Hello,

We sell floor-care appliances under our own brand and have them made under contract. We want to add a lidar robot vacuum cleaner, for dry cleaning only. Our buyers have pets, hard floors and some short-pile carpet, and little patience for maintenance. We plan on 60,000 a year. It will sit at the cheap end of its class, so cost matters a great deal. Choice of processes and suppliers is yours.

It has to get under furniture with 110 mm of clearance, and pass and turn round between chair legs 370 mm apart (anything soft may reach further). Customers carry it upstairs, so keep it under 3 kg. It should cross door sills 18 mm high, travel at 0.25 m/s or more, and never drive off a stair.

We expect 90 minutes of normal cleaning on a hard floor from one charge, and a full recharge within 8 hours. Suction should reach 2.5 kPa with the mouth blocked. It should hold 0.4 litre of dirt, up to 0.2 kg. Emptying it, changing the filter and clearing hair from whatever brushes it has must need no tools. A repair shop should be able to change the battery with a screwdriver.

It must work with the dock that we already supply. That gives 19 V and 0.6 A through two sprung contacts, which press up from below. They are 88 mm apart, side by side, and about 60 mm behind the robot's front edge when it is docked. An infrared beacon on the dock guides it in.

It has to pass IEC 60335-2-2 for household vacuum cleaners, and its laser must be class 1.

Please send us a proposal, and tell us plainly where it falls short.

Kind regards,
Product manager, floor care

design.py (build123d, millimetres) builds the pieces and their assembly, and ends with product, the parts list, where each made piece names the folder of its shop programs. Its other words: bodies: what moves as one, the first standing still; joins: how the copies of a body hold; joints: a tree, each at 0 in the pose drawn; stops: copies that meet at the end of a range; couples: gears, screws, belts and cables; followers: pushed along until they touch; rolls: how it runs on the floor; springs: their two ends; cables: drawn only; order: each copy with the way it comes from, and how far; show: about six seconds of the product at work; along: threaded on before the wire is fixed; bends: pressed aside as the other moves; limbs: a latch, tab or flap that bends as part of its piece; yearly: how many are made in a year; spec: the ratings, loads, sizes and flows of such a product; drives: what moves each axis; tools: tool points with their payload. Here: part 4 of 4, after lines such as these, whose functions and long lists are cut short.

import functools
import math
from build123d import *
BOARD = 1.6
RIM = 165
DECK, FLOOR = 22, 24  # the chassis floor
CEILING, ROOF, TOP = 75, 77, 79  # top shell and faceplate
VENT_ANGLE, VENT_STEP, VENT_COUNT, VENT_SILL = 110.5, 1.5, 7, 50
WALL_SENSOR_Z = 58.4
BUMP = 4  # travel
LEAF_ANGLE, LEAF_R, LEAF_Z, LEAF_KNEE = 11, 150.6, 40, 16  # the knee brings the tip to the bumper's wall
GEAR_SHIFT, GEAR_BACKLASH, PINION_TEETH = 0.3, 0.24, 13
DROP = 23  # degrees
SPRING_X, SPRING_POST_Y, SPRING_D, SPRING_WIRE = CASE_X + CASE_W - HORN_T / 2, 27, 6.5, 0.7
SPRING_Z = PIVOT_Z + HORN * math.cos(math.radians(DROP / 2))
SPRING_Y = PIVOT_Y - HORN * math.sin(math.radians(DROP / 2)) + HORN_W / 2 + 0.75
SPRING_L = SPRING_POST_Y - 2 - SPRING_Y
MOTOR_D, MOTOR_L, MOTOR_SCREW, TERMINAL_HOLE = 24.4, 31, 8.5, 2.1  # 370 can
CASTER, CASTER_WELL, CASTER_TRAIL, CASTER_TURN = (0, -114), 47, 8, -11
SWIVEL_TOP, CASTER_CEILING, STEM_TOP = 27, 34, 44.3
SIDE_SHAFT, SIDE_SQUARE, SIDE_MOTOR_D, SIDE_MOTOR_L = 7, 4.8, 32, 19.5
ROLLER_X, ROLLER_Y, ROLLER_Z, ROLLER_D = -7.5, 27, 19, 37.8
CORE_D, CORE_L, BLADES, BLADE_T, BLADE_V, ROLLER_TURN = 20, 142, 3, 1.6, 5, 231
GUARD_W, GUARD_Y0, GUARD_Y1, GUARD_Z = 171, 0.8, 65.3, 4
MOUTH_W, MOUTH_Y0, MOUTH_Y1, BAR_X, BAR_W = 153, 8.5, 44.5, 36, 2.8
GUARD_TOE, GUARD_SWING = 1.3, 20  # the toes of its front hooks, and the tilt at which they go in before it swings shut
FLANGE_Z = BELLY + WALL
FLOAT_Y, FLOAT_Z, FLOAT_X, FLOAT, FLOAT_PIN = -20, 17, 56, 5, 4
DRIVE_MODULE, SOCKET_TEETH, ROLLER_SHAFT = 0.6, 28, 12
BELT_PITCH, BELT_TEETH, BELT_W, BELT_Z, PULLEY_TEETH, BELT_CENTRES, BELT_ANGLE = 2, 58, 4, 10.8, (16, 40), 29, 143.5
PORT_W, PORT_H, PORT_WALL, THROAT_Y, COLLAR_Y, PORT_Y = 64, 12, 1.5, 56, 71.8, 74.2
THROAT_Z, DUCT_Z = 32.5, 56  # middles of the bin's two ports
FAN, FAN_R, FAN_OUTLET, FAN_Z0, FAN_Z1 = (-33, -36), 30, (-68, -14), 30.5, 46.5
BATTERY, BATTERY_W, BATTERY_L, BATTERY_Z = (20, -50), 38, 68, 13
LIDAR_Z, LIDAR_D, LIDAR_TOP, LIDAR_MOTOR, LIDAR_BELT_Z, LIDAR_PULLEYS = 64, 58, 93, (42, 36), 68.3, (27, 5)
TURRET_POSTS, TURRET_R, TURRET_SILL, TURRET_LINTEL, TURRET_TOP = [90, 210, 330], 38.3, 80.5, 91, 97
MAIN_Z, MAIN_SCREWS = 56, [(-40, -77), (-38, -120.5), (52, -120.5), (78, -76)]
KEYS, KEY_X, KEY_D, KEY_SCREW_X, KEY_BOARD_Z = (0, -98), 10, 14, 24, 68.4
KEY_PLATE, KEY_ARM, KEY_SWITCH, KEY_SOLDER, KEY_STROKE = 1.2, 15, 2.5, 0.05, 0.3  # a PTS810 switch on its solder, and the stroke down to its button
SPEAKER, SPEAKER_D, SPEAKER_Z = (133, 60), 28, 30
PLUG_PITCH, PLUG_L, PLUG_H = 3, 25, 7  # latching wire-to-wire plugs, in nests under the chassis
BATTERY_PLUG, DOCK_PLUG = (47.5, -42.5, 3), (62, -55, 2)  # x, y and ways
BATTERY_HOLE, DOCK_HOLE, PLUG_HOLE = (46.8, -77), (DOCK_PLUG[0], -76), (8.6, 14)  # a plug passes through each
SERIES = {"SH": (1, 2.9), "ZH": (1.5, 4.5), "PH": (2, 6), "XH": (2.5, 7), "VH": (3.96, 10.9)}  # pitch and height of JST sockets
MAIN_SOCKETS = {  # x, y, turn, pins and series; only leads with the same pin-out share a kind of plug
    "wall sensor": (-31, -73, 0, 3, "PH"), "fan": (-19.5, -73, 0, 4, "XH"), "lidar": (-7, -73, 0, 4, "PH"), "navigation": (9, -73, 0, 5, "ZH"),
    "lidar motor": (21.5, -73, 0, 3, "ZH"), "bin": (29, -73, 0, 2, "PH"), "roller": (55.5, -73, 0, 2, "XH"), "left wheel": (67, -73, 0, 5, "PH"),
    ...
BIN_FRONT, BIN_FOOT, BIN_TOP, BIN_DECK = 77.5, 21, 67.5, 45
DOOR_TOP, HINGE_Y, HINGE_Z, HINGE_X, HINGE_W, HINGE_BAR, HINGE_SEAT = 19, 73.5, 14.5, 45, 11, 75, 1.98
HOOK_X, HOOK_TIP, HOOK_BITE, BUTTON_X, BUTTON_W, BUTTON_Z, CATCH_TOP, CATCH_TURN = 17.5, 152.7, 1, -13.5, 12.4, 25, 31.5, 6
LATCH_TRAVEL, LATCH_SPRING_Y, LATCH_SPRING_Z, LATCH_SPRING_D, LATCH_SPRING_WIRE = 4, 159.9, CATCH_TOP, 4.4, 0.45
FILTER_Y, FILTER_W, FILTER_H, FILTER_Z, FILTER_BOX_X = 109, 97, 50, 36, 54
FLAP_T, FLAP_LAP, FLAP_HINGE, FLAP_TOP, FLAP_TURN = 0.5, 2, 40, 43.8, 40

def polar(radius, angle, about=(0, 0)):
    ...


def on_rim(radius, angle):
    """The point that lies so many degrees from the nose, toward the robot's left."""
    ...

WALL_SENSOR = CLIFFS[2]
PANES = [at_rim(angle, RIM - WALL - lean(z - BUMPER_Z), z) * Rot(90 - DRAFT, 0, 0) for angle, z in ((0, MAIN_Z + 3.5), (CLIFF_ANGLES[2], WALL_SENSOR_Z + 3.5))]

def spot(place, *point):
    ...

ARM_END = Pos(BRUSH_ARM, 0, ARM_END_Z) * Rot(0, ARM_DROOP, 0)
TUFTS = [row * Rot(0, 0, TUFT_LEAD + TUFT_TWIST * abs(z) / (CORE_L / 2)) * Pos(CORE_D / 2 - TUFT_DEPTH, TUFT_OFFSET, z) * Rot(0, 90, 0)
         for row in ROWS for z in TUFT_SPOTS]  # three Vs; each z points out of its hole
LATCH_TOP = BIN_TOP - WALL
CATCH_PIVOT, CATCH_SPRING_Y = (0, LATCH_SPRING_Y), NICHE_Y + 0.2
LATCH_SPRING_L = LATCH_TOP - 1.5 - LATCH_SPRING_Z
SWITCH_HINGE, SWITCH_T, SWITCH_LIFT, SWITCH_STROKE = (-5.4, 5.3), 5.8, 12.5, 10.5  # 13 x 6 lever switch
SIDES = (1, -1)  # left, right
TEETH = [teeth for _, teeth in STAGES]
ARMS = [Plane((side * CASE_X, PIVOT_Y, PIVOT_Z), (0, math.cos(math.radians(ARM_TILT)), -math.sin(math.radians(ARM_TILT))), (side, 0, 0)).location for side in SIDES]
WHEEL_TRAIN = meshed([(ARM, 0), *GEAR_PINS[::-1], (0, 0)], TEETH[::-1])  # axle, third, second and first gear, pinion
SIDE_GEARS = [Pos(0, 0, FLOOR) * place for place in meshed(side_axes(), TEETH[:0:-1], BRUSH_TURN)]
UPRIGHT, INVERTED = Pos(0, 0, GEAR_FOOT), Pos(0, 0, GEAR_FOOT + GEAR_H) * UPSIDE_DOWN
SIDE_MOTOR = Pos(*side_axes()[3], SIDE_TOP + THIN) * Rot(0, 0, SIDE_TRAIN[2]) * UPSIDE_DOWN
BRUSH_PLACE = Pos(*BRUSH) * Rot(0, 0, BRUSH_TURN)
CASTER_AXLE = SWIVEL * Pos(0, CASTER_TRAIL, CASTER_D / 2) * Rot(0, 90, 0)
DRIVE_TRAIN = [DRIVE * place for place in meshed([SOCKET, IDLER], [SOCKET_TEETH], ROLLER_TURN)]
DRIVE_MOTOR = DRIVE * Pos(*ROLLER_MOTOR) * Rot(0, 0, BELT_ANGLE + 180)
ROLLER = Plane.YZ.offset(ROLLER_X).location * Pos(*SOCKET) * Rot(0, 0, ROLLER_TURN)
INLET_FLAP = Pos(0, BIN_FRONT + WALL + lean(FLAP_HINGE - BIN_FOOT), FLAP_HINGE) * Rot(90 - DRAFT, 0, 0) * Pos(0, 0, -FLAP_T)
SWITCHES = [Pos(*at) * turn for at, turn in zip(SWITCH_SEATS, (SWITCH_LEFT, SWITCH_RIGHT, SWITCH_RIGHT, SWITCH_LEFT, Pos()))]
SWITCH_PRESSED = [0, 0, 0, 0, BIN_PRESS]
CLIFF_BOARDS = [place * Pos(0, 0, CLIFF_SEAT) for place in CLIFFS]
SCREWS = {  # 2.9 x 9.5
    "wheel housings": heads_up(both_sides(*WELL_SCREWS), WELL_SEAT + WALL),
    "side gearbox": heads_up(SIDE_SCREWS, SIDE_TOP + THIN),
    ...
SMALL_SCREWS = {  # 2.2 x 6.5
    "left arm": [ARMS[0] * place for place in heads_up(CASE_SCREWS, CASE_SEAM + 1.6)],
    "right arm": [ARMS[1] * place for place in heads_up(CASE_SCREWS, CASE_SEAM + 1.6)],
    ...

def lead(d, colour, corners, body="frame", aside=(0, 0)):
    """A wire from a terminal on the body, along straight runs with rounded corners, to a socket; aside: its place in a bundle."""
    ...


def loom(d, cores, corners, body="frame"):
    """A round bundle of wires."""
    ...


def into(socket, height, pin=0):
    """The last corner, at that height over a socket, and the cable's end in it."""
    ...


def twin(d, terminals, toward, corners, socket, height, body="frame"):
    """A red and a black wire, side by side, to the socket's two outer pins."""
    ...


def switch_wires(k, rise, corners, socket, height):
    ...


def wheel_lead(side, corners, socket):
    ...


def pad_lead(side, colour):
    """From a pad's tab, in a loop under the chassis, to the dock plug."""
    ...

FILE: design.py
def cliff_lead(k, corners, socket, height):
    x, y, z = spot(CLIFF_BOARDS[k], 0, 0, BOARD + SERIES["SH"][1])
    return loom(0.7, 3, [(x, y, z), (x, y, 48), *corners, *into(socket, height)])


BEND = 3.5  # diameters
# Rails: the battery gives 14.4 V and 8 A through AWG 18 wires, a 10 A JST VH socket and an 8 A fuse; all loads at their limits take 7.3 A.
# A main P-MOSFET lies behind the fuse. The start key turns it on, the controller holds it, and a long press, a low pack or a reset lets it go: 40 uA when off.
# The main board makes 5 V, 1.2 A (TPS5430) from the switched battery or straight from the dock, and from that 3.3 V, 0.2 A (AMS1117).
# The dock gives 19 V, 0.6 A to the two pads. A BQ24650 charges the pack by itself, ahead of the main switch and also from empty: 0.5 A to 16.8 V,
# within the temperatures that the pack's thermistor (white wire) allows.
# Wheel motors: one DRV8870 each on 14.4 V, limited to 0.7 A; one five-core lead each carries the motor and its Hall encoder (3.3 V).
# Roller motor (cut off at 3 A by its shunt) and side brush motor (at 0.4 A, likewise): low-side MOSFETs, pulsed down to 12 V, each with a flyback diode, and a twin lead.
# The roller motor is held to 1.3 A after five seconds over it, and a 1.5 A resettable fuse backs that up.
# Suction fan: 14.4 V, 1.95 A at full speed, with its own driver; a four-core lead with the speed command and the speed signal.
# Lidar: switched 5 V, 0.4 A and serial data in a four-core lead; its motor has a low-side MOSFET on 5 V and a twin lead.
# Three cliff sensors and the wall sensor: pulsed 3.3 V, 20 mA each, and an analogue input; three-core leads. The dock receiver sits on the main board.
# Two bumper switches, two wheel-drop switches and the bin switch: 3.3 V inputs, twin leads. Keys and their lamp: a five-core lead.
# Navigation board: 5 V, 0.5 A and two serial lines in a five-core lead; its amplifier feeds the speaker by a twin lead.
# Each lead ends in a keyed JST plug in its socket; the plugs are left out
# There is no mechanical brake and no stop button: the start key or a drop switch makes the controller turn all drivers off.
# A cliff signal does the same, but holds both inputs of each DRV8870 high, which shorts the wheel motors until the robot stands.
# The battery's and the dock's leads are plugged into the main board on the bench; their other plugs drop through the chassis as the board goes in.
# The pads', keys' and lidar's leads lie in loops, so that the bottom and top shells lift off far enough to unplug them.
PLUG_Z, DOCK_X = DECK - 2.8, MAIN_SOCKETS["dock"][0]
CABLES = [
    *loom(1.8, 3, [(BATTERY[0] + BATTERY_W / 2 - 1, -20.5, PLUG_Z), (BATTERY_PLUG[0], -20.5, PLUG_Z), (BATTERY_PLUG[0], BATTERY_PLUG[1] + PLUG_L / 2, PLUG_Z)]),
    *loom(1.8, 3, [(BATTERY_PLUG[0], BATTERY_PLUG[1] - PLUG_L / 2, PLUG_Z), (*BATTERY_HOLE, PLUG_Z), (*BATTERY_HOLE, MAIN_Z - SERIES["VH"][1])]),
    pad_lead(1, "black"), pad_lead(-1, "red"),
    *[lead(1.3, colour, [(DOCK_PLUG[0] - side, DOCK_PLUG[1] - PLUG_L / 2, PLUG_Z), *[(DOCK_HOLE[0] - side, DOCK_HOLE[1], z) for z in (PLUG_Z, 49)],
                         (DOCK_HOLE[0] - side, -92, 49), (DOCK_X + side, -131.5, 49 + 1.5 * side), (DOCK_X + side, -131.5, 70), *into("dock", 70, side)])
      for side, colour in ((1, "black"), (-1, "red"))],
    *wheel_lead(1, [], "left wheel"), *wheel_lead(-1, [(-60, -82, 71)], "right wheel"),
    *twin(1.3, [spot(DRIVE_MOTOR, 0, y, -40.8) for y in (8, -8)], (-11, 0, 0),
          [(22, -14, 58), (55, -15, 60), (55.5, -32, 68), (55.5, -52, 68), (55.5, -60, 71)], "roller", 71, "roller float"),
    *twin(1, [spot(SIDE_MOTOR, 0, y, -SIDE_MOTOR_L - 3) for y in (MOTOR_SCREW, -MOTOR_SCREW)], (0, 0, 7.5), [], "side brush", 68.2),
    *twin(0.9, [(LIDAR_MOTOR[0] + 1, LIDAR_MOTOR[1] + y, LIDAR_Z - 14) for y in (-MOTOR_SCREW, MOTOR_SCREW)],
          (10, 0, 0), [(61, 36, 54), (61, 32, 72.5), (61, -10, 72.5), (21, -56, 72.5)], "lidar motor", 72.5),
    *loom(1.1, 4, [(*polar(15.5, -116, FAN), 28), (*polar(32.2, -116, FAN), 28), (*polar(32.2, -116, FAN), 70.5), (-32, -66, 70.5), *into("fan", 70.5)]),
    *loom(0.7, 4, [(0, -32, LIDAR_Z + 1), (0, -42, LIDAR_Z + 1), (-14, -48, 67), (-34, -45, 67), (-66, -22, 67),
                   (-72, -34, 67), (-36, -53, 67), (-20, -57, 67), (-7, -60, 70), *into("lidar", 70)]),
    *loom(0.8, 5, [*into("link", 71)[::-1], *into("navigation", 71)]),
    *loom(0.6, 5, [(KEYS[0], KEYS[1] - 11.5, 71.5), (KEYS[0], -114, 71.5), (60, -114, 72.8), (60, -123, 72.8), (14, -123, 72.8), *into("keys", 72.8)]),
    *cliff_lead(0, [(-21, -135, 48), (-21, -133, 70)], "front cliff", 70),
    *cliff_lead(1, [(135.5, -52, 50), (131, -61, 62), (105, -62, 66), (96, -88, 70)], "left cliff", 70),
    *cliff_lead(2, [(-135.5, -52, 50), (-131, -61, 62), (-105, -62, 66), (-80, -108, 69), (-52, -112, 69)], "right cliff", 69),
    *loom(0.7, 3, [*[spot(WALL_SENSOR, 0, 0, z) for z in (WALL_SENSOR_Z + BOARD + SERIES["SH"][1], 73.3)],
                   (-70, -42, 73.3), (-36, -60, 73.3), *into("wall sensor", 73.3)]),
    *switch_wires(0, 9, [(84, -116, 46), (84, -116, 69)], "left bumper", 69),
    *switch_wires(1, 30, [(-70, -116, 72.5)], "right bumper", 72.5),
    *switch_wires(2, 10.5, [(108, -40, 70)], "left drop", 70),
    *switch_wires(3, 10.5, [(-108, -40, 70), (-76, -102, 72)], "right drop", 72),
    *switch_wires(4, 30, [(66, 60, 72.5), (66, -10, 72.5), (29, -56, 72.5)], "bin", 72.5),
    *twin(0.9, [(SPEAKER[0] - 9, SPEAKER[1] + y, SPEAKER_Z - 1.8) for y in (-1.3, 1.3)],
          (-10, 0, 0), [(112, 62, 60), (88, 56, 69), (82, 40, 69), (82, -25, 69)], "speaker", 69)]

# ---------------------------------------------------------------- the product
BLACK, GLOSS, GREY, SMOKED, NATURAL = "#2b2f33 plastic", "#141618 plastic", "#3e4247 plastic", "#222a31 clear plastic", "#e8e6dc plastic"
ACETAL = "acetal (POM)"
UP, DOWN, LEFT, RIGHT, FORWARD, BACK = [0, 0, 1], [0, 0, -1], [1, 0, 0], [-1, 0, 0], [0, -1, 0], [0, 1, 0]


def made(material, finish, *names, **more):
    return {name: {"folder": name.lower().replace(" ", "_"), "material": material, "finish": finish, **more} for name in names}


def bought(what, material, finish, grams, **more):
    return {"bought": what, "material": material, "finish": finish, "grams": grams, **more}


def face_threads(d, pitch, at):
    return [{"male": False, "d": d, "pitch": pitch, "from": [0, y, 0], "to": [0, y, -3]} for y in (at, -at)]


def numbers(name, *which):
    return [f"{name}-{k}" for k in which]


def screws(where):
    name, table = ("Screw", SCREWS) if where in SCREWS else ("Small screw", SMALL_SCREWS)
    first = sum(len(table[key]) for key in list(table)[:list(table).index(where)]) + 1
    return numbers(name, *range(first, first + len(table[where])))


def way(place, *direction):
    return [round(b - a, 6) for a, b in zip(spot(place, 0, 0, 0), spot(place, *direction))]


def hinge(name, on, at, axis, **more):
    return {"name": name, "type": "hinge", "on": on, "moves": name, "at": spot(at, 0, 0, 0) if isinstance(at, Location) else at, "axis": axis, **more}


def put(names, origin, travel, **more):
    return {"put": [names] if isinstance(names, str) else names, "from": origin, "travel": travel, **more}


def gear_pair(follower, driver, teeth, between):
    """The pinion follows the wheel that it drives."""
    return {"follows": follower, "drive": driver, "ratio": -teeth / PINION_TEETH, "between": between}


WHEEL_MOTOR = "brushed DC motor 370, 12 V, 5600 rpm, 0.35 A, stall 2.1 A, with knurled shaft, tail shaft for the encoder and suppression capacitors"
SIDE_BRUSH_MOTOR = "brushed DC motor 500, 12 V, 4400 rpm, 0.15 A, stall 0.6 A, with knurled shaft and suppression capacitors"
ROLLER_BRUSH_MOTOR = "brushed DC motor 385, 12 V, 9500 rpm, 1.3 A, stall 6.5 A, with knurled shaft and suppression capacitors"
SUCTION_FAN = "centrifugal suction fan with brushless motor, 14.4 V 28 W, 23000 rpm, with driver and speed signal"
LIDAR = "360 degree triangulation lidar 5 V 2 W, class 1, with its motor, belt, encoder and inductive supply"
SWITCH = "subminiature microswitch with lever, 13 x 6, 3 A"
PIECES = {
    **made("PC-ABS V0", BLACK, "Chassis", "Bottom shell"),
    **made("ABS", BLACK, "Top shell", "Turret guard", "Bumper", "Gear arm",
           "Roller housing", "Drive cover", "Roller core", "Drive end", "Free end",
           "Inlet duct", "Inlet duct lid", "Exhaust duct", "Exhaust duct lid", "Latch cover"),
    **made("PA6-GF30", BLACK, "Left wheel housing", "Right wheel housing", "Drive case"),
    **made("ABS", GLOSS, "Faceplate"),
    **made("ABS", GREY, "Bumper strip", "Roller guard", "Bin latch"),
    **made("PC", SMOKED, "Bin body", "Bin door", "Bin lid", "Cliff window", "Sensor pane", "Keypad"),
    **made("PP", "#9aa0a6 plastic", "Filter frame"),
    **made(ACETAL, NATURAL, "Pinion", "Second gear", "Axle gear", "Brush gear", "Motor pulley", "Drive socket"),
    **made("PA6", NATURAL, "First gear", "Third gear", "Idler pulley"),
    **made(ACETAL, BLACK, "Left arm cover", "Right arm cover", "Wheel hub", "Caster swivel", "Brush hub", "Hub cap", "End cap", "Door catch"),
    **made("PA6", BLACK, "Caster roller", "Side gear case", "Side gear lid"),
    **made("TPU", "#363a3b rubber", "Tyre"),
    **made("TPE", "#363a3b rubber", "Brush arms", "Roller blade", "Scraper", "Lid seal"),
    **made("silicone", "black rubber", "Throat bellows"),
    **made("rubber EPDM", "black rubber", "Inlet flap"),
    **made("foam", "black foam", "Port gasket", "Fan gasket", "Door gasket", "Filter gasket"),
    **made("foam", "white foam", "Prefilter"),
    **made("felt", "grey felt", "Felt washer"),
    **made("brass C260", "nickel", "Charging pad", set=True),
    **made("stainless spring steel 301", "stainless steel", "Leaf spring", flexible=True),
    **made("spring steel", "steel", "Wheel spring", "Latch spring", "Catch spring"),
    **made("stainless steel 304", "stainless steel", "Axle", "Caster stem"),
    **made("FR4", "green", "Main board", "Navigation board", "Key board", "Encoder board"),
    **made("FR4", "black", "Cliff sensor board", "Wall sensor board"),
    "Wheel motor": bought(WHEEL_MOTOR, "steel", "zinc steel", 52, threads=face_threads(3, 0.5, MOTOR_SCREW)),
    "Wheel motor shaft": bought(WHEEL_MOTOR, "steel", "steel", 1.1),
    "Encoder magnet": bought("rubber-bonded ferrite ring magnet 13 x 2 x 3, 8 poles, pushed on, for a Hall encoder", "bonded ferrite", "black", 1.5),
    "Side brush motor": bought(SIDE_BRUSH_MOTOR, "steel", "zinc steel", 45, threads=face_threads(3, 0.5, MOTOR_SCREW)),
    "Side brush motor shaft": bought(SIDE_BRUSH_MOTOR, "steel", "steel", 0.7),
    "Roller motor": bought(ROLLER_BRUSH_MOTOR, "steel", "zinc steel", 75, threads=face_threads(2.5, 0.45, 8)),
    "Roller motor shaft": bought(ROLLER_BRUSH_MOTOR, "steel", "steel", 1.6),
    "Suction fan": bought(SUCTION_FAN, "PBT-GF30", BLACK, 125),
    "Fan impeller": bought(SUCTION_FAN, "PBT-GF30", GREY, 15),
    "Lidar base": bought(LIDAR, "PC-ABS", BLACK, 55),
    "Lidar rotor": bought(LIDAR, "PC-ABS", GREY, 85),
    "Lidar motor": bought(LIDAR, "steel", "zinc steel", 22),
    "Lidar pulley": bought(LIDAR, "acetal", BLACK, 1),
    "Lidar belt": bought(LIDAR, "rubber", "black rubber", 0.5, flexible=True),
    "Battery": bought("lithium-ion battery pack, four 18650 cells, 14.4 V 2.6 Ah, 8 A, with protection board and thermistor", "lithium-ion cells", "white plastic", 200),
    "Battery plug": bought("latching wire-to-wire connector, three ways at 3 mm pitch, 8 A", "PA66", "black plastic", 2),
    "Dock plug": bought("latching wire-to-wire connector, two ways at 3 mm pitch, 8 A", "PA66", "black plastic", 1.4),
    "Speaker": bought("voice speaker 28 mm, 8 ohm, 0.5 W", "steel", "black", 5.5),
    "Switch": bought(SWITCH, "pbt", "black plastic", 0.5),
    "Switch lever": bought(SWITCH, "stainless steel 301", "stainless steel", 0.1),
    "Timing belt": bought(f"timing belt GT2, {BELT_PITCH} mm pitch, {BELT_W} wide, endless, {BELT_TEETH * BELT_PITCH} long",
                          "rubber", "black rubber", 0.6, flexible=True),
    "Axle bush": bought("sintered bronze bush 4 x 8 x 8", "sintered bronze", "bronze", 2),
    "Roller bush": bought("sintered bronze bush 3 x 6 x 6", "sintered bronze", "bronze", 0.8),
    "Bearing outer ring": {"bought": "BEARING 6800"},
    "Bearing inner ring": {"bought": "BEARING 6800"},
    "Brush tuft": bought("tuft of nylon bristles 0.2 x 55", "nylon bristle", "#4a4d4c plastic", 0.3, flexible=True),
    "Roller tuft": bought("tuft of nylon bristles 0.15 x 26, folded over a wire anchor", "nylon bristle", "#16191a plastic", 0.05, flexible=True),
    "Filter": bought("pleated HEPA filter 94 x 47 x 9", "filter paper", "white", 6),
    "Gear pin": {"bought": "ISO2338 2x14"},
    "Idler pin": {"bought": "ISO2338 2x16"},
    "Hinge pin": bought("knurled hinge pin 2 x 20 for plastics", "stainless steel 304", "stainless steel", 0.5),
    "Caster pin": {"bought": "ISO2338 3x28"},
    "Roller pin": {"bought": "ISO2338 3x14"},
    "Screw": {"bought": "TAPPING 2.9x9.5", "finish": "blackened steel"},
    "Small screw": {"bought": "TAPPING 2.2x6.5"},
    "Switch screw": {"bought": "TAPPING 1.7x9"},
    # The motors' screws have a nylon locking patch, and pass right through the thread in the can's thin face; neither is drawn
    "Motor screw": {"bought": "ISO7045 M3x4"},
    "Roller motor screw": {"bought": "ISO7045 M2.5x4"}}

ROLLER_TUFTS = numbers("Roller tuft", *range(1, len(TUFTS) + 1))
BODIES = {
    "frame": ["Chassis-1"],
    "bumper": ["Bumper-1", "Bumper strip-1", *numbers("Sensor pane", 1, 2), *screws("bumper strip")],
    "caster swivel": ["Caster swivel-1", "Caster stem-1", "Caster pin-1"],
    "caster roller": ["Caster roller-1"],
    "side brush": ["Brush gear-1", "Brush hub-1", "Hub cap-1", "Brush arms-1", "Felt washer-1", *numbers("Brush tuft", 1, 2, 3)],
    "side third gear": ["Third gear-3"], "side second gear": ["Second gear-3"], "side rotor": ["Side brush motor shaft-1", "Pinion-3"],
    "roller float": ["Roller housing-1", "Roller guard-1", "Scraper-1", "Drive case-1", "Drive cover-1", "Roller motor-1",
                     "Timing belt-1", "Idler pin-1", "Bearing outer ring-1", "End cap-1", "Roller bush-1",
                     *numbers("Roller motor screw", 1, 2), *screws("drive case"), *screws("drive cover")],
    "roller": ["Roller core-1", "Drive end-1", "Free end-1", "Roller pin-1", "Drive socket-1", "Bearing inner ring-1",
               *numbers("Roller blade", 1, 2, 3), *ROLLER_TUFTS],
    "roller idler": ["Idler pulley-1"], "roller rotor": ["Roller motor shaft-1", "Motor pulley-1"],
    "fan": ["Fan impeller-1"], "lidar": ["Lidar rotor-1"], "lidar pulley": ["Lidar pulley-1"],
    "bin": ["Bin body-1", "Inlet flap-1", "Latch cover-1", "Latch spring-1", "Catch spring-1", "Filter gasket-1", "Filter frame-1",
            "Prefilter-1", "Filter-1", "Bin lid-1", "Lid seal-1", *screws("latch cover")],
    "bin door": ["Bin door-1", "Door gasket-1", "Hinge pin-1", "Hinge pin-2"],
    "bin latch": ["Bin latch-1"], "door catch": ["Door catch-1"]}
# The duct lids and the hub cap are welded by ultrasound; their energy directors melt away, and are not drawn
JOINS = [
    *[[f"Charging pad-{k}", "Bottom shell-1", "stake"] for k in (1, 2)], ["Faceplate-1", "Top shell-1", "snap"], ["Speaker-1", "Chassis-1", "glue"],
    ["Caster stem-1", "Caster swivel-1", "press"], ["Caster pin-1", "Caster swivel-1", "snap"],
    ["Pinion-3", "Side brush motor shaft-1", "press"],
    ["Brush gear-1", "Brush hub-1", "snap"], ["Hub cap-1", "Brush hub-1", "weld"],
    ["Brush arms-1", "Brush hub-1", "press"], *[["Brush arms-1", f"Brush tuft-{k}", "overmould"] for k in (1, 2, 3)],
    ["Roller guard-1", "Roller housing-1", "snap"], ["Scraper-1", "Roller guard-1", "glue"], ["Port gasket-1", "Inlet duct-1", "glue"],
    ["Bearing outer ring-1", "Drive case-1", "press"], ["Bearing inner ring-1", "Drive socket-1", "press"], ["Motor pulley-1", "Roller motor shaft-1", "press"],
    ["Drive end-1", "Roller core-1", "glue"], ["Free end-1", "Roller core-1", "glue"],
    *[[tuft, "Roller core-1", "press"] for tuft in ROLLER_TUFTS], ["Roller pin-1", "Free end-1", "press"], ["Roller bush-1", "End cap-1", "press"],
    *[[f"Sensor pane-{k}", "Bumper-1", "glue"] for k in (1, 2)], ["Inlet flap-1", "Bin body-1", "glue"],
    ["Inlet duct lid-1", "Inlet duct-1", "weld"], ["Exhaust duct lid-1", "Exhaust duct-1", "weld"], ["Fan gasket-1", "Suction fan-1", "glue"],
    ["Door gasket-1", "Bin door-1", "glue"], ["Filter gasket-1", "Bin body-1", "glue"], *[[f"Hinge pin-{k}", "Bin door-1", "press"] for k in (1, 2)],
    ["Lid seal-1", "Bin lid-1", "glue"], ["Lid seal-1", "Bin body-1", "press"]]
JOINTS = [
    # Struck off its middle, the bumper also slews within its guides' play, so that one switch trips first; only the straight stroke is listed
    {"name": "bumper", "type": "slide", "on": "frame", "moves": "bumper", "at": [0, -RIM, LEAF_Z], "axis": BACK, "range": [0, BUMP]},
    hinge("caster swivel", "frame", (*CASTER, CASTER_CEILING), UP), hinge("caster roller", "caster swivel", CASTER_AXLE, way(CASTER_AXLE, 0, 0, 1)),
    *[hinge(name, "frame", place * UPRIGHT, UP) for name, place in zip(("side brush", "side third gear", "side second gear", "side rotor"), SIDE_GEARS)],
    hinge("roller float", "frame", (0, FLOAT_Y, FLOAT_Z), LEFT, range=[0, FLOAT], holds_by="load"),  # a carpet lifts it, and it falls back
    hinge("roller", "roller float", ROLLER, LEFT), hinge("roller idler", "roller float", DRIVE_TRAIN[1], LEFT), hinge("roller rotor", "roller float", DRIVE_MOTOR, LEFT),
    hinge("fan", "frame", (*FAN, FAN_Z0), UP), hinge("lidar", "frame", (0, 0, LIDAR_BELT_Z), UP), hinge("lidar pulley", "frame", (*LIDAR_MOTOR, LIDAR_BELT_Z), UP),
    {"name": "bin", "type": "slide", "on": "frame", "moves": "bin", "at": [0, BIN_FRONT, BIN_FOOT],
     "axis": BACK, "range": [0, 100], "comes_out": True, "after": {"bin latch": LATCH_TRAVEL}},
    {"name": "bin latch", "type": "slide", "on": "bin", "moves": "bin latch", "at": [0, LATCH_SPRING_Y, LATCH_TOP], "axis": DOWN, "range": [0, LATCH_TRAVEL]},
    hinge("door catch", "bin", (*CATCH_PIVOT, BUTTON_Z), UP, range=[0, CATCH_TURN]),
    # The bin is lifted to be emptied, not the robot; once the bin is out, its latch is let go again
    hinge("bin door", "bin", (0, HINGE_Y, HINGE_Z), RIGHT, range=[0, 90], lifted=True, holds_by=["Bin door-1", "Door catch-1"],
          after={"bin latch": LATCH_TRAVEL, "bin": 100, "door catch": CATCH_TURN})]
STOPS = [
    *[{"joint": "bumper", "at": at, "between": ["Bumper-1", "Chassis-1"]} for at in (0, BUMP)],
    {"joint": "roller float", "at": 0, "between": ["Roller housing-1", "Bottom shell-1"]},
    {"joint": "roller float", "at": FLOAT, "between": ["Roller housing-1", "Chassis-1"]},
    {"joint": "bin latch", "at": 0, "between": ["Bin latch-1", "Bin body-1"]}, {"joint": "bin latch", "at": LATCH_TRAVEL, "between": ["Bin latch-1", "Latch cover-1"]},
    {"joint": "door catch", "at": 0, "between": ["Door catch-1", "Latch cover-1"]}, {"joint": "door catch", "at": CATCH_TURN, "between": ["Door catch-1", "Bin body-1"]}]
COUPLES = [
    gear_pair("side third gear", "side brush", TEETH[3], ["Third gear-3", "Brush gear-1"]),
    gear_pair("side second gear", "side third gear", TEETH[2], ["Second gear-3", "Third gear-3"]),
    gear_pair("side rotor", "side second gear", TEETH[1], ["Pinion-3", "Second gear-3"]),
    gear_pair("roller idler", "roller", SOCKET_TEETH, ["Idler pulley-1", "Drive socket-1"]),
    {"follows": "roller rotor", "drive": "roller idler", "between": ["Motor pulley-1", "Idler pulley-1"], "belt": "Timing belt-1"},
    {"follows": "lidar pulley", "drive": "lidar", "between": ["Lidar pulley-1", "Lidar rotor-1"], "belt": "Lidar belt-1"}]
DRIVES = [
    {"joint": "side brush", "by": ["Side brush motor-1", "Side brush motor shaft-1"], "rated": 0.04, "peak": 0.2, "speed": 900},
    {"joint": "roller", "by": ["Roller motor-1", "Roller motor shaft-1"], "rated": 0.05, "peak": 0.13, "speed": 7800},
    {"joint": "fan", "by": ["Suction fan-1", "Fan impeller-1"], "rated": 0.008, "peak": 0.02, "speed": 138000},
    {"joint": "lidar", "by": ["Lidar motor-1", "Lidar pulley-1"], "rated": 0.002, "peak": 0.008, "speed": 1800}]
SPRINGS = [{"copy": "Latch spring-1", "from": ["door catch", [*CATCH_PIVOT, LATCH_SPRING_Z]], "to": ["bin latch", [*CATCH_PIVOT, LATCH_SPRING_Z + LATCH_SPRING_L]]},
           {"copy": "Catch spring-1", "from": ["bin", [BUTTON_X, CATCH_SPRING_Y, BUTTON_Z]], "to": ["door catch", [BUTTON_X, LATCH_SPRING_Y, BUTTON_Z]]}]
# Each key's range ends where it meets its switch's button, which then gives 0.15 more
KEY_TURN = math.degrees(KEY_STROKE / KEY_ARM)
LIMBS = [{"name": f"{name} key", "of": "Keypad-1", "box": [[x - KEY_D / 2 - 0.2, -KEY_D / 2 - 0.2, KEY_BOARD_Z], [x + KEY_D / 2 + 0.2, KEY_ARM, TOP + 1]],
          "at": [x, KEYS[1] + KEY_ARM, CEILING], "axis": LEFT, "range": [0, KEY_TURN]} for name, x in (("start", KEY_X), ("home", -KEY_X))]
LIMBS.append({"name": "inlet flap", "of": "Inlet flap-1", "box": [[-PORT_W, -FLAP_HINGE, -1], [PORT_W, 0, FLAP_T + 1]],
              "at": spot(INLET_FLAP, 0, 0, FLAP_T / 2), "axis": LEFT, "range": [0, FLAP_TURN]})
FOLLOWERS, ARM_GROUPS = [], []

for k, (name, side, arm) in enumerate(zip(("left", "right"), SIDES, ARMS), 1):
    cover, housing, pins = f"{name.title()} arm cover-1", f"{name.title()} wheel housing-1", numbers("Gear pin", 3 * k - 2, 3 * k - 1, 3 * k)
    train = [f"{name} {part}" for part in ("wheel", "third gear", "second gear", "first gear", "rotor")]
    gears = [f"{gear}-{k}" for gear in ("Axle gear", "Third gear", "Second gear", "First gear", "Pinion")]
    motor, out, back_in = [f"Wheel motor-{k}", f"Wheel motor shaft-{k}"], [side, 0, 0], [-side, 0, 0]
    BODIES.update({joint: [gear] for joint, gear in zip(train, gears)})
    BODIES[train[0]] += [f"Axle-{k}", f"Wheel hub-{k}", f"Tyre-{k}"]
    BODIES[train[4]] += [motor[1], f"Encoder magnet-{k}"]
    BODIES[f"{name} arm"] = [f"Gear arm-{k}", cover, motor[0], f"Encoder board-{k}", f"Axle bush-{k}",
                             *pins, *numbers("Motor screw", 2 * k - 1, 2 * k), *screws(f"{name} arm")]
    JOINS += [[f"Axle bush-{k}", f"Gear arm-{k}", "press"], [gears[4], motor[1], "press"],
              [f"Encoder magnet-{k}", motor[1], "press"], [f"Encoder board-{k}", motor[0], "solder"],
              [gears[0], f"Axle-{k}", "press"], [f"Wheel hub-{k}", f"Axle-{k}", "press"], [f"Tyre-{k}", f"Wheel hub-{k}", "overmould"]]
    JOINTS += [hinge(f"{name} arm", "frame", arm, RIGHT, range=[0, DROP], lifted=True),
               *[hinge(joint, f"{name} arm", arm * place, LEFT) for joint, place in zip(train, WHEEL_TRAIN)]]
    STOPS += [{"joint": f"{name} arm", "at": 0, "between": [f"Gear arm-{k}", housing]}, {"joint": f"{name} arm", "at": DROP, "between": [cover, housing]}]
    COUPLES += [gear_pair(train[i + 1], train[i], TEETH[3 - i], [gears[i + 1], gears[i]]) for i in range(4)]
    DRIVES.append({"joint": train[0], "by": motor, "rated": 0.2, "peak": 0.5, "speed": 490})
    SPRINGS.append({"copy": f"Wheel spring-{k}", "from": [f"{name} arm", [side * SPRING_X, SPRING_Y, SPRING_Z]],
                    "to": ["frame", [side * SPRING_X, SPRING_Y + SPRING_L, SPRING_Z]]})
    ARM_GROUPS += [
        {"group": f"{name} wheel", "steps": [{"put": [f"Wheel hub-{k}"]}, put(f"Tyre-{k}", out, 20)]},
        {"group": f"{name} arm", "steps": [
            {"put": [f"Gear arm-{k}"]}, put(f"Axle bush-{k}", back_in, 12), put(motor, back_in, 35),
            put(numbers("Motor screw", 2 * k - 1, 2 * k), out, 12), put(pins, out, 16), put(gears[4], out, 10),
            put([gears[3], gears[1]], out, 16), put(gears[2], out, 16), put(f"Axle-{k}", out, 32),
            put(gears[0], out, 16), put(cover, out, 12), put(screws(f"{name} arm"), out, 14),
            put(f"Encoder board-{k}", back_in, 10), put(f"Encoder magnet-{k}", back_in, 6), put(f"@{name} wheel", back_in, 20)]}]

for k, (name, pusher) in enumerate(zip(("left bumper", "right bumper", "left drop", "right drop", "bin"),
                                       ("Bumper-1", "Bumper-1", "Left arm cover-1", "Right arm cover-1", "Bin body-1"))):
    BODIES[f"{name} switch"] = [f"Switch lever-{k + 1}"]
    JOINTS.append(hinge(f"{name} switch", "frame", SWITCHES[k] * Pos(*SWITCH_HINGE, SWITCH_T / 2),
                        way(SWITCHES[k], 0, 0, -1), range=[-SWITCH_PRESSED[k], SWITCH_STROKE - SWITCH_PRESSED[k]]))
    FOLLOWERS.append({"joint": f"{name} switch", "between": [f"Switch lever-{k + 1}", pusher], "toward": -1})

# Tyres and brush arms are moulded over their inserts
# The bellows folds aside as the inlet duct comes down, and its flange is then drawn through the apron like a grommet.
ORDER = [
    *ARM_GROUPS,
    {"group": "caster wheel", "steps": [{"put": ["Caster roller-1"]}, put("Caster pin-1", way(CASTER_AXLE, 0, 0, 1), 30)]},
    {"group": "caster", "steps": [{"put": ["Caster swivel-1"]}, put("@caster wheel", DOWN, 25)]},
    {"group": "roller drive", "steps": [
        {"put": ["Drive case-1"]}, put(["Bearing outer ring-1", "Bearing inner ring-1"], LEFT, 22),
        put(["Roller motor-1", "Roller motor shaft-1"], RIGHT, 15), put(numbers("Roller motor screw", 1, 2), LEFT, 20),
        put(["Drive socket-1", "Idler pin-1"], LEFT, 24), put("Idler pulley-1", LEFT, 18), {"put": ["Timing belt-1"], "in_place": "wound"},
        put("Motor pulley-1", LEFT, 12), put("Drive cover-1", LEFT, 6), put(screws("drive cover"), LEFT, 10)]},
    {"group": "roller module", "steps": [{"put": ["Roller housing-1"]}, {"put": ["@roller drive"], "path": [[8, 0, 0], [0, 0, 45]]},
                                         put(screws("drive case"), RIGHT, 175), put("Throat bellows-1", BACK, 10)]},
    {"group": "inlet duct", "steps": [{"put": ["Inlet duct-1"]}, put("Inlet duct lid-1", UP, 5)]},
    {"group": "exhaust duct", "steps": [{"put": ["Exhaust duct-1"]}, put("Exhaust duct lid-1", UP, 5)]},
    {"group": "top", "steps": [
        {"put": ["Top shell-1"]}, put("Turret guard-1", UP, 12), put(screws("turret guard"), UP, 30),
        put(["Lidar base-1", "Lidar rotor-1", "Lidar motor-1", "Lidar pulley-1", "Lidar belt-1"], DOWN, 40),
        put(["Keypad-1", "Wall sensor board-1"], DOWN, 20), put("Key board-1", DOWN, 12), put(screws("under the top"), DOWN, 15)]},
    {"group": "bottom", "steps": [{"put": ["Bottom shell-1"]}, put(numbers("Charging pad", 1, 2), DOWN, 10)]},
    {"group": "brush arms", "steps": [{"put": ["Brush arms-1"]}, *[put(f"Brush tuft-{k + 1}", way(BRUSH_PLACE * Rot(0, 0, 120 * k) * ARM_END, 1, 0, 0),
                                                                       10) for k in range(3)]]},
    {"group": "side brush", "steps": [{"put": ["Brush hub-1"]}, put("@brush arms", UP, 14), put("Hub cap-1", DOWN, 5)]},
    {"group": "free end", "steps": [{"put": ["Free end-1"]}, put("Roller pin-1", RIGHT, 12)]},
    {"group": "end cap", "steps": [{"put": ["End cap-1"]}, put("Roller bush-1", LEFT, 10)]},
    {"group": "roller", "steps": [
        {"put": ["Roller core-1"]}, *[put(ROLLER_TUFTS[k:k + 2], way(ROLLER * TUFTS[k], 0, 0, 1), 14) for k in range(0, len(TUFTS), 2)],
        put("Drive end-1", LEFT, 12), put(numbers("Roller blade", 1, 2, 3), RIGHT, CORE_L + 3), put("@free end", RIGHT, 12), put("@end cap", RIGHT, 10)]},
    {"group": "bumper", "steps": [{"put": ["Bumper-1"]}, *[put(f"Sensor pane-{k}", way(place, 0, 0, 1), 6) for k, place in enumerate(PANES, 1)]]},
    {"group": "guard", "steps": [{"put": ["Roller guard-1"]}, put("Scraper-1", DOWN, 8)]},
    {"group": "door", "steps": [{"put": ["Bin door-1"]}, put("Door gasket-1", UP, 5)]},
    {"group": "filter", "steps": [{"put": ["Filter frame-1"]}, put("Prefilter-1", UP, 15), put("Filter-1", UP, 12)]},
    {"group": "lid", "steps": [{"put": ["Bin lid-1"]}, put("Lid seal-1", DOWN, 20)]},
    {"group": "catch", "steps": [
        {"put": ["Latch cover-1"]}, put("Door catch-1", UP, 45, turn={"at": [*CATCH_PIVOT, BUTTON_Z], "axis": UP, "angle": 9}),
        put("Catch spring-1", FORWARD, 12), put("Latch spring-1", UP, 30)]},
    {"group": "bin", "steps": [
        {"put": ["Bin body-1"]}, put("Inlet flap-1", DOWN, 40), put("Bin latch-1", DOWN, 65), put("@door", DOWN, 15),
        put("Hinge pin-1", LEFT, 100), put("Hinge pin-2", RIGHT, 100), put("@catch", DOWN, 55), put(screws("latch cover"), DOWN, 15),
        put("Filter gasket-1", UP, 25), put("@filter", UP, 35), put("@lid", UP, 22)]},
    {"put": ["Chassis-1"]},
    put(["@left arm"], UP, 80), put(["@right arm"], UP, 80), put(["Left wheel housing-1", "Right wheel housing-1"], UP, 55), put(screws("wheel housings"), UP, 50),
    *[put([f"Switch-{k}", f"Switch lever-{k}"], UP, 50) for k in range(1, 6)],
    put(numbers("Switch screw", *range(1, 6)), UP, 50), put(numbers("Wheel spring", 1, 2), UP, 15),
    put([*numbers("Cliff window", *range(1, 7)), *numbers("Leaf spring", 1, 2), "Speaker-1"], UP, 60),
    put(numbers("Cliff sensor board", 1, 2, 3), UP, 50), put(screws("cliff boards") + screws("leaf springs"), UP, 55),
    put("Side gear case-1", UP, 60), put(numbers("Gear pin", 7, 8), UP, 50), put("Third gear-3", UP, 50), put(["Second gear-3", "Brush gear-1"], UP, 70),
    {"group": "side motor", "steps": [{"put": ["Side gear lid-1"]}, put(["Side brush motor-1", "Side brush motor shaft-1"], UP, 12),
                                      put([*numbers("Motor screw", 5, 6), "Pinion-3"], DOWN, 10)]},
    put("@side motor", UP, 45), put(screws("side gearbox"), UP, 50),
    put("@caster", DOWN, 25), put("Caster stem-1", UP, 50), put("@roller module", DOWN, 55),

    put(["Suction fan-1", "Fan impeller-1"], UP, 60), put(screws("fan"), UP, 50), put("Fan gasket-1", UP, 30),
    put("@inlet duct", UP, 30), put("@exhaust duct", UP, 30), put(screws("ducts"), UP, 25), put("Port gasket-1", BACK, 10),
    put(["Main board-1", "Navigation board-1"], UP, 25), put(screws("main board") + screws("navigation board"), UP, 30),
    put("@bin", BACK, 110), put("@top", UP, 35), put(screws("top shell"), DOWN, 70),
    put(["Battery-1", "Battery plug-1", "Dock plug-1"], DOWN, 50), put("@bottom", DOWN, 30), put(screws("bottom shell"), DOWN, 35),
    {"put": ["@bumper"], "path": [[0, 0, 7.5], [0, -60, 0]]}, put("Bumper strip-1", DOWN, 25), put(screws("bumper strip"), DOWN, 25), put("Faceplate-1", UP, 32),
    {"put": ["@roller"], "path": [[-4.6, 0, 0], [0, 0, -42]]},
    {"put": ["@guard"], "turn": {"at": [0, GUARD_Y0, FLANGE_Z], "axis": LEFT, "angle": -GUARD_SWING}, "path": [[0, 0.5, 0], [0, 0, -25]]},
    put("Felt washer-1", DOWN, 22), put("@side brush", DOWN, 20)]

product = {
    "name": "Lidar robot vacuum cleaner",
    "yearly": 60000,
    "pieces": PIECES, "bodies": BODIES, "joins": JOINS, "joints": JOINTS, "stops": STOPS, "couples": COUPLES,
    "followers": FOLLOWERS, "drives": DRIVES, "springs": SPRINGS, "cables": CABLES, "order": ORDER,
    "limbs": LIMBS,
    "bends": [*[[f"Leaf spring-{k}", "Bumper-1"] for k in (1, 2)], ["Throat bellows-1", "Roller housing-1"], ["Throat bellows-1", "Roller guard-1"]],
    "rolls": {"along": FORWARD, "wheels": [["left wheel", "Tyre-1"], ["right wheel", "Tyre-2"], ["caster roller", "Caster roller-1"]]},
    "tools": [{"on": "Bin body-1", "at": [0, FILTER_Y, BIN_FOOT + 5], "payload_kg": 0.2}],
    "show": [
        {"move": {"start key": KEY_TURN}, "seconds": 0.2}, {"move": {"start key": 0}, "seconds": 0.2},
        {"move": {"lidar": 720, "fan": 1440}, "seconds": 1, "steady": True},
        {"move": {"roll": 350, "lidar": 2520, "fan": 7200, "side brush": 1080, "roller": 2880}, "seconds": 2.4, "steady": True},
        {"move": {"roll": 380, "bumper": BUMP, "roller float": FLOAT, "lidar": 2880, "fan": 8280, "side brush": 1260, "roller": 3240}, "seconds": 0.5, "steady": True},
        {"move": {"roll": 220, "caster swivel": 190, "bumper": 0, "roller float": 0, "lidar": 3960,
                  "fan": 10800, "side brush": 1800, "roller": 4680}, "seconds": 1.3, "steady": True},
        {"move": {"bin latch": LATCH_TRAVEL}, "seconds": 0.3}, {"move": {"bin": 70}, "seconds": 0.8}],
    # Power and run time are those of normal cleaning on a hard floor: fan at 70 % of its speed 9.6 W, roller 5.4, wheels 2.9, side brush 1, the 5 V rail 4.8.
    # With full suction and every motor at its rating, on carpet, it takes 58 W and runs 0.6 h
    "spec": {"size": [None, None, TURRET_TOP], "grams": 2600, "volts": 14.4, "watts": 24, "run_hours": 1.5,
             "flows": [{"of": "air", "bar": 0.025, "in": [ROLLER_X, MOUTH_Y1 - 2, GUARD_Z + 2],
                        "out": [0, FILTER_Y, FILTER_Z - 4], "open": {"inlet flap": FLAP_TURN}, "bore": 5},  # from the mouth to the filter
                       {"of": "air", "bar": 0.025, "in": [0, FILTER_Y, DUCT_Z],
                        "out": [*on_rim(RIM - 5, -VENT_ANGLE), DUCT_Z], "bore": 5}]}}  # and on through the fan to the vent
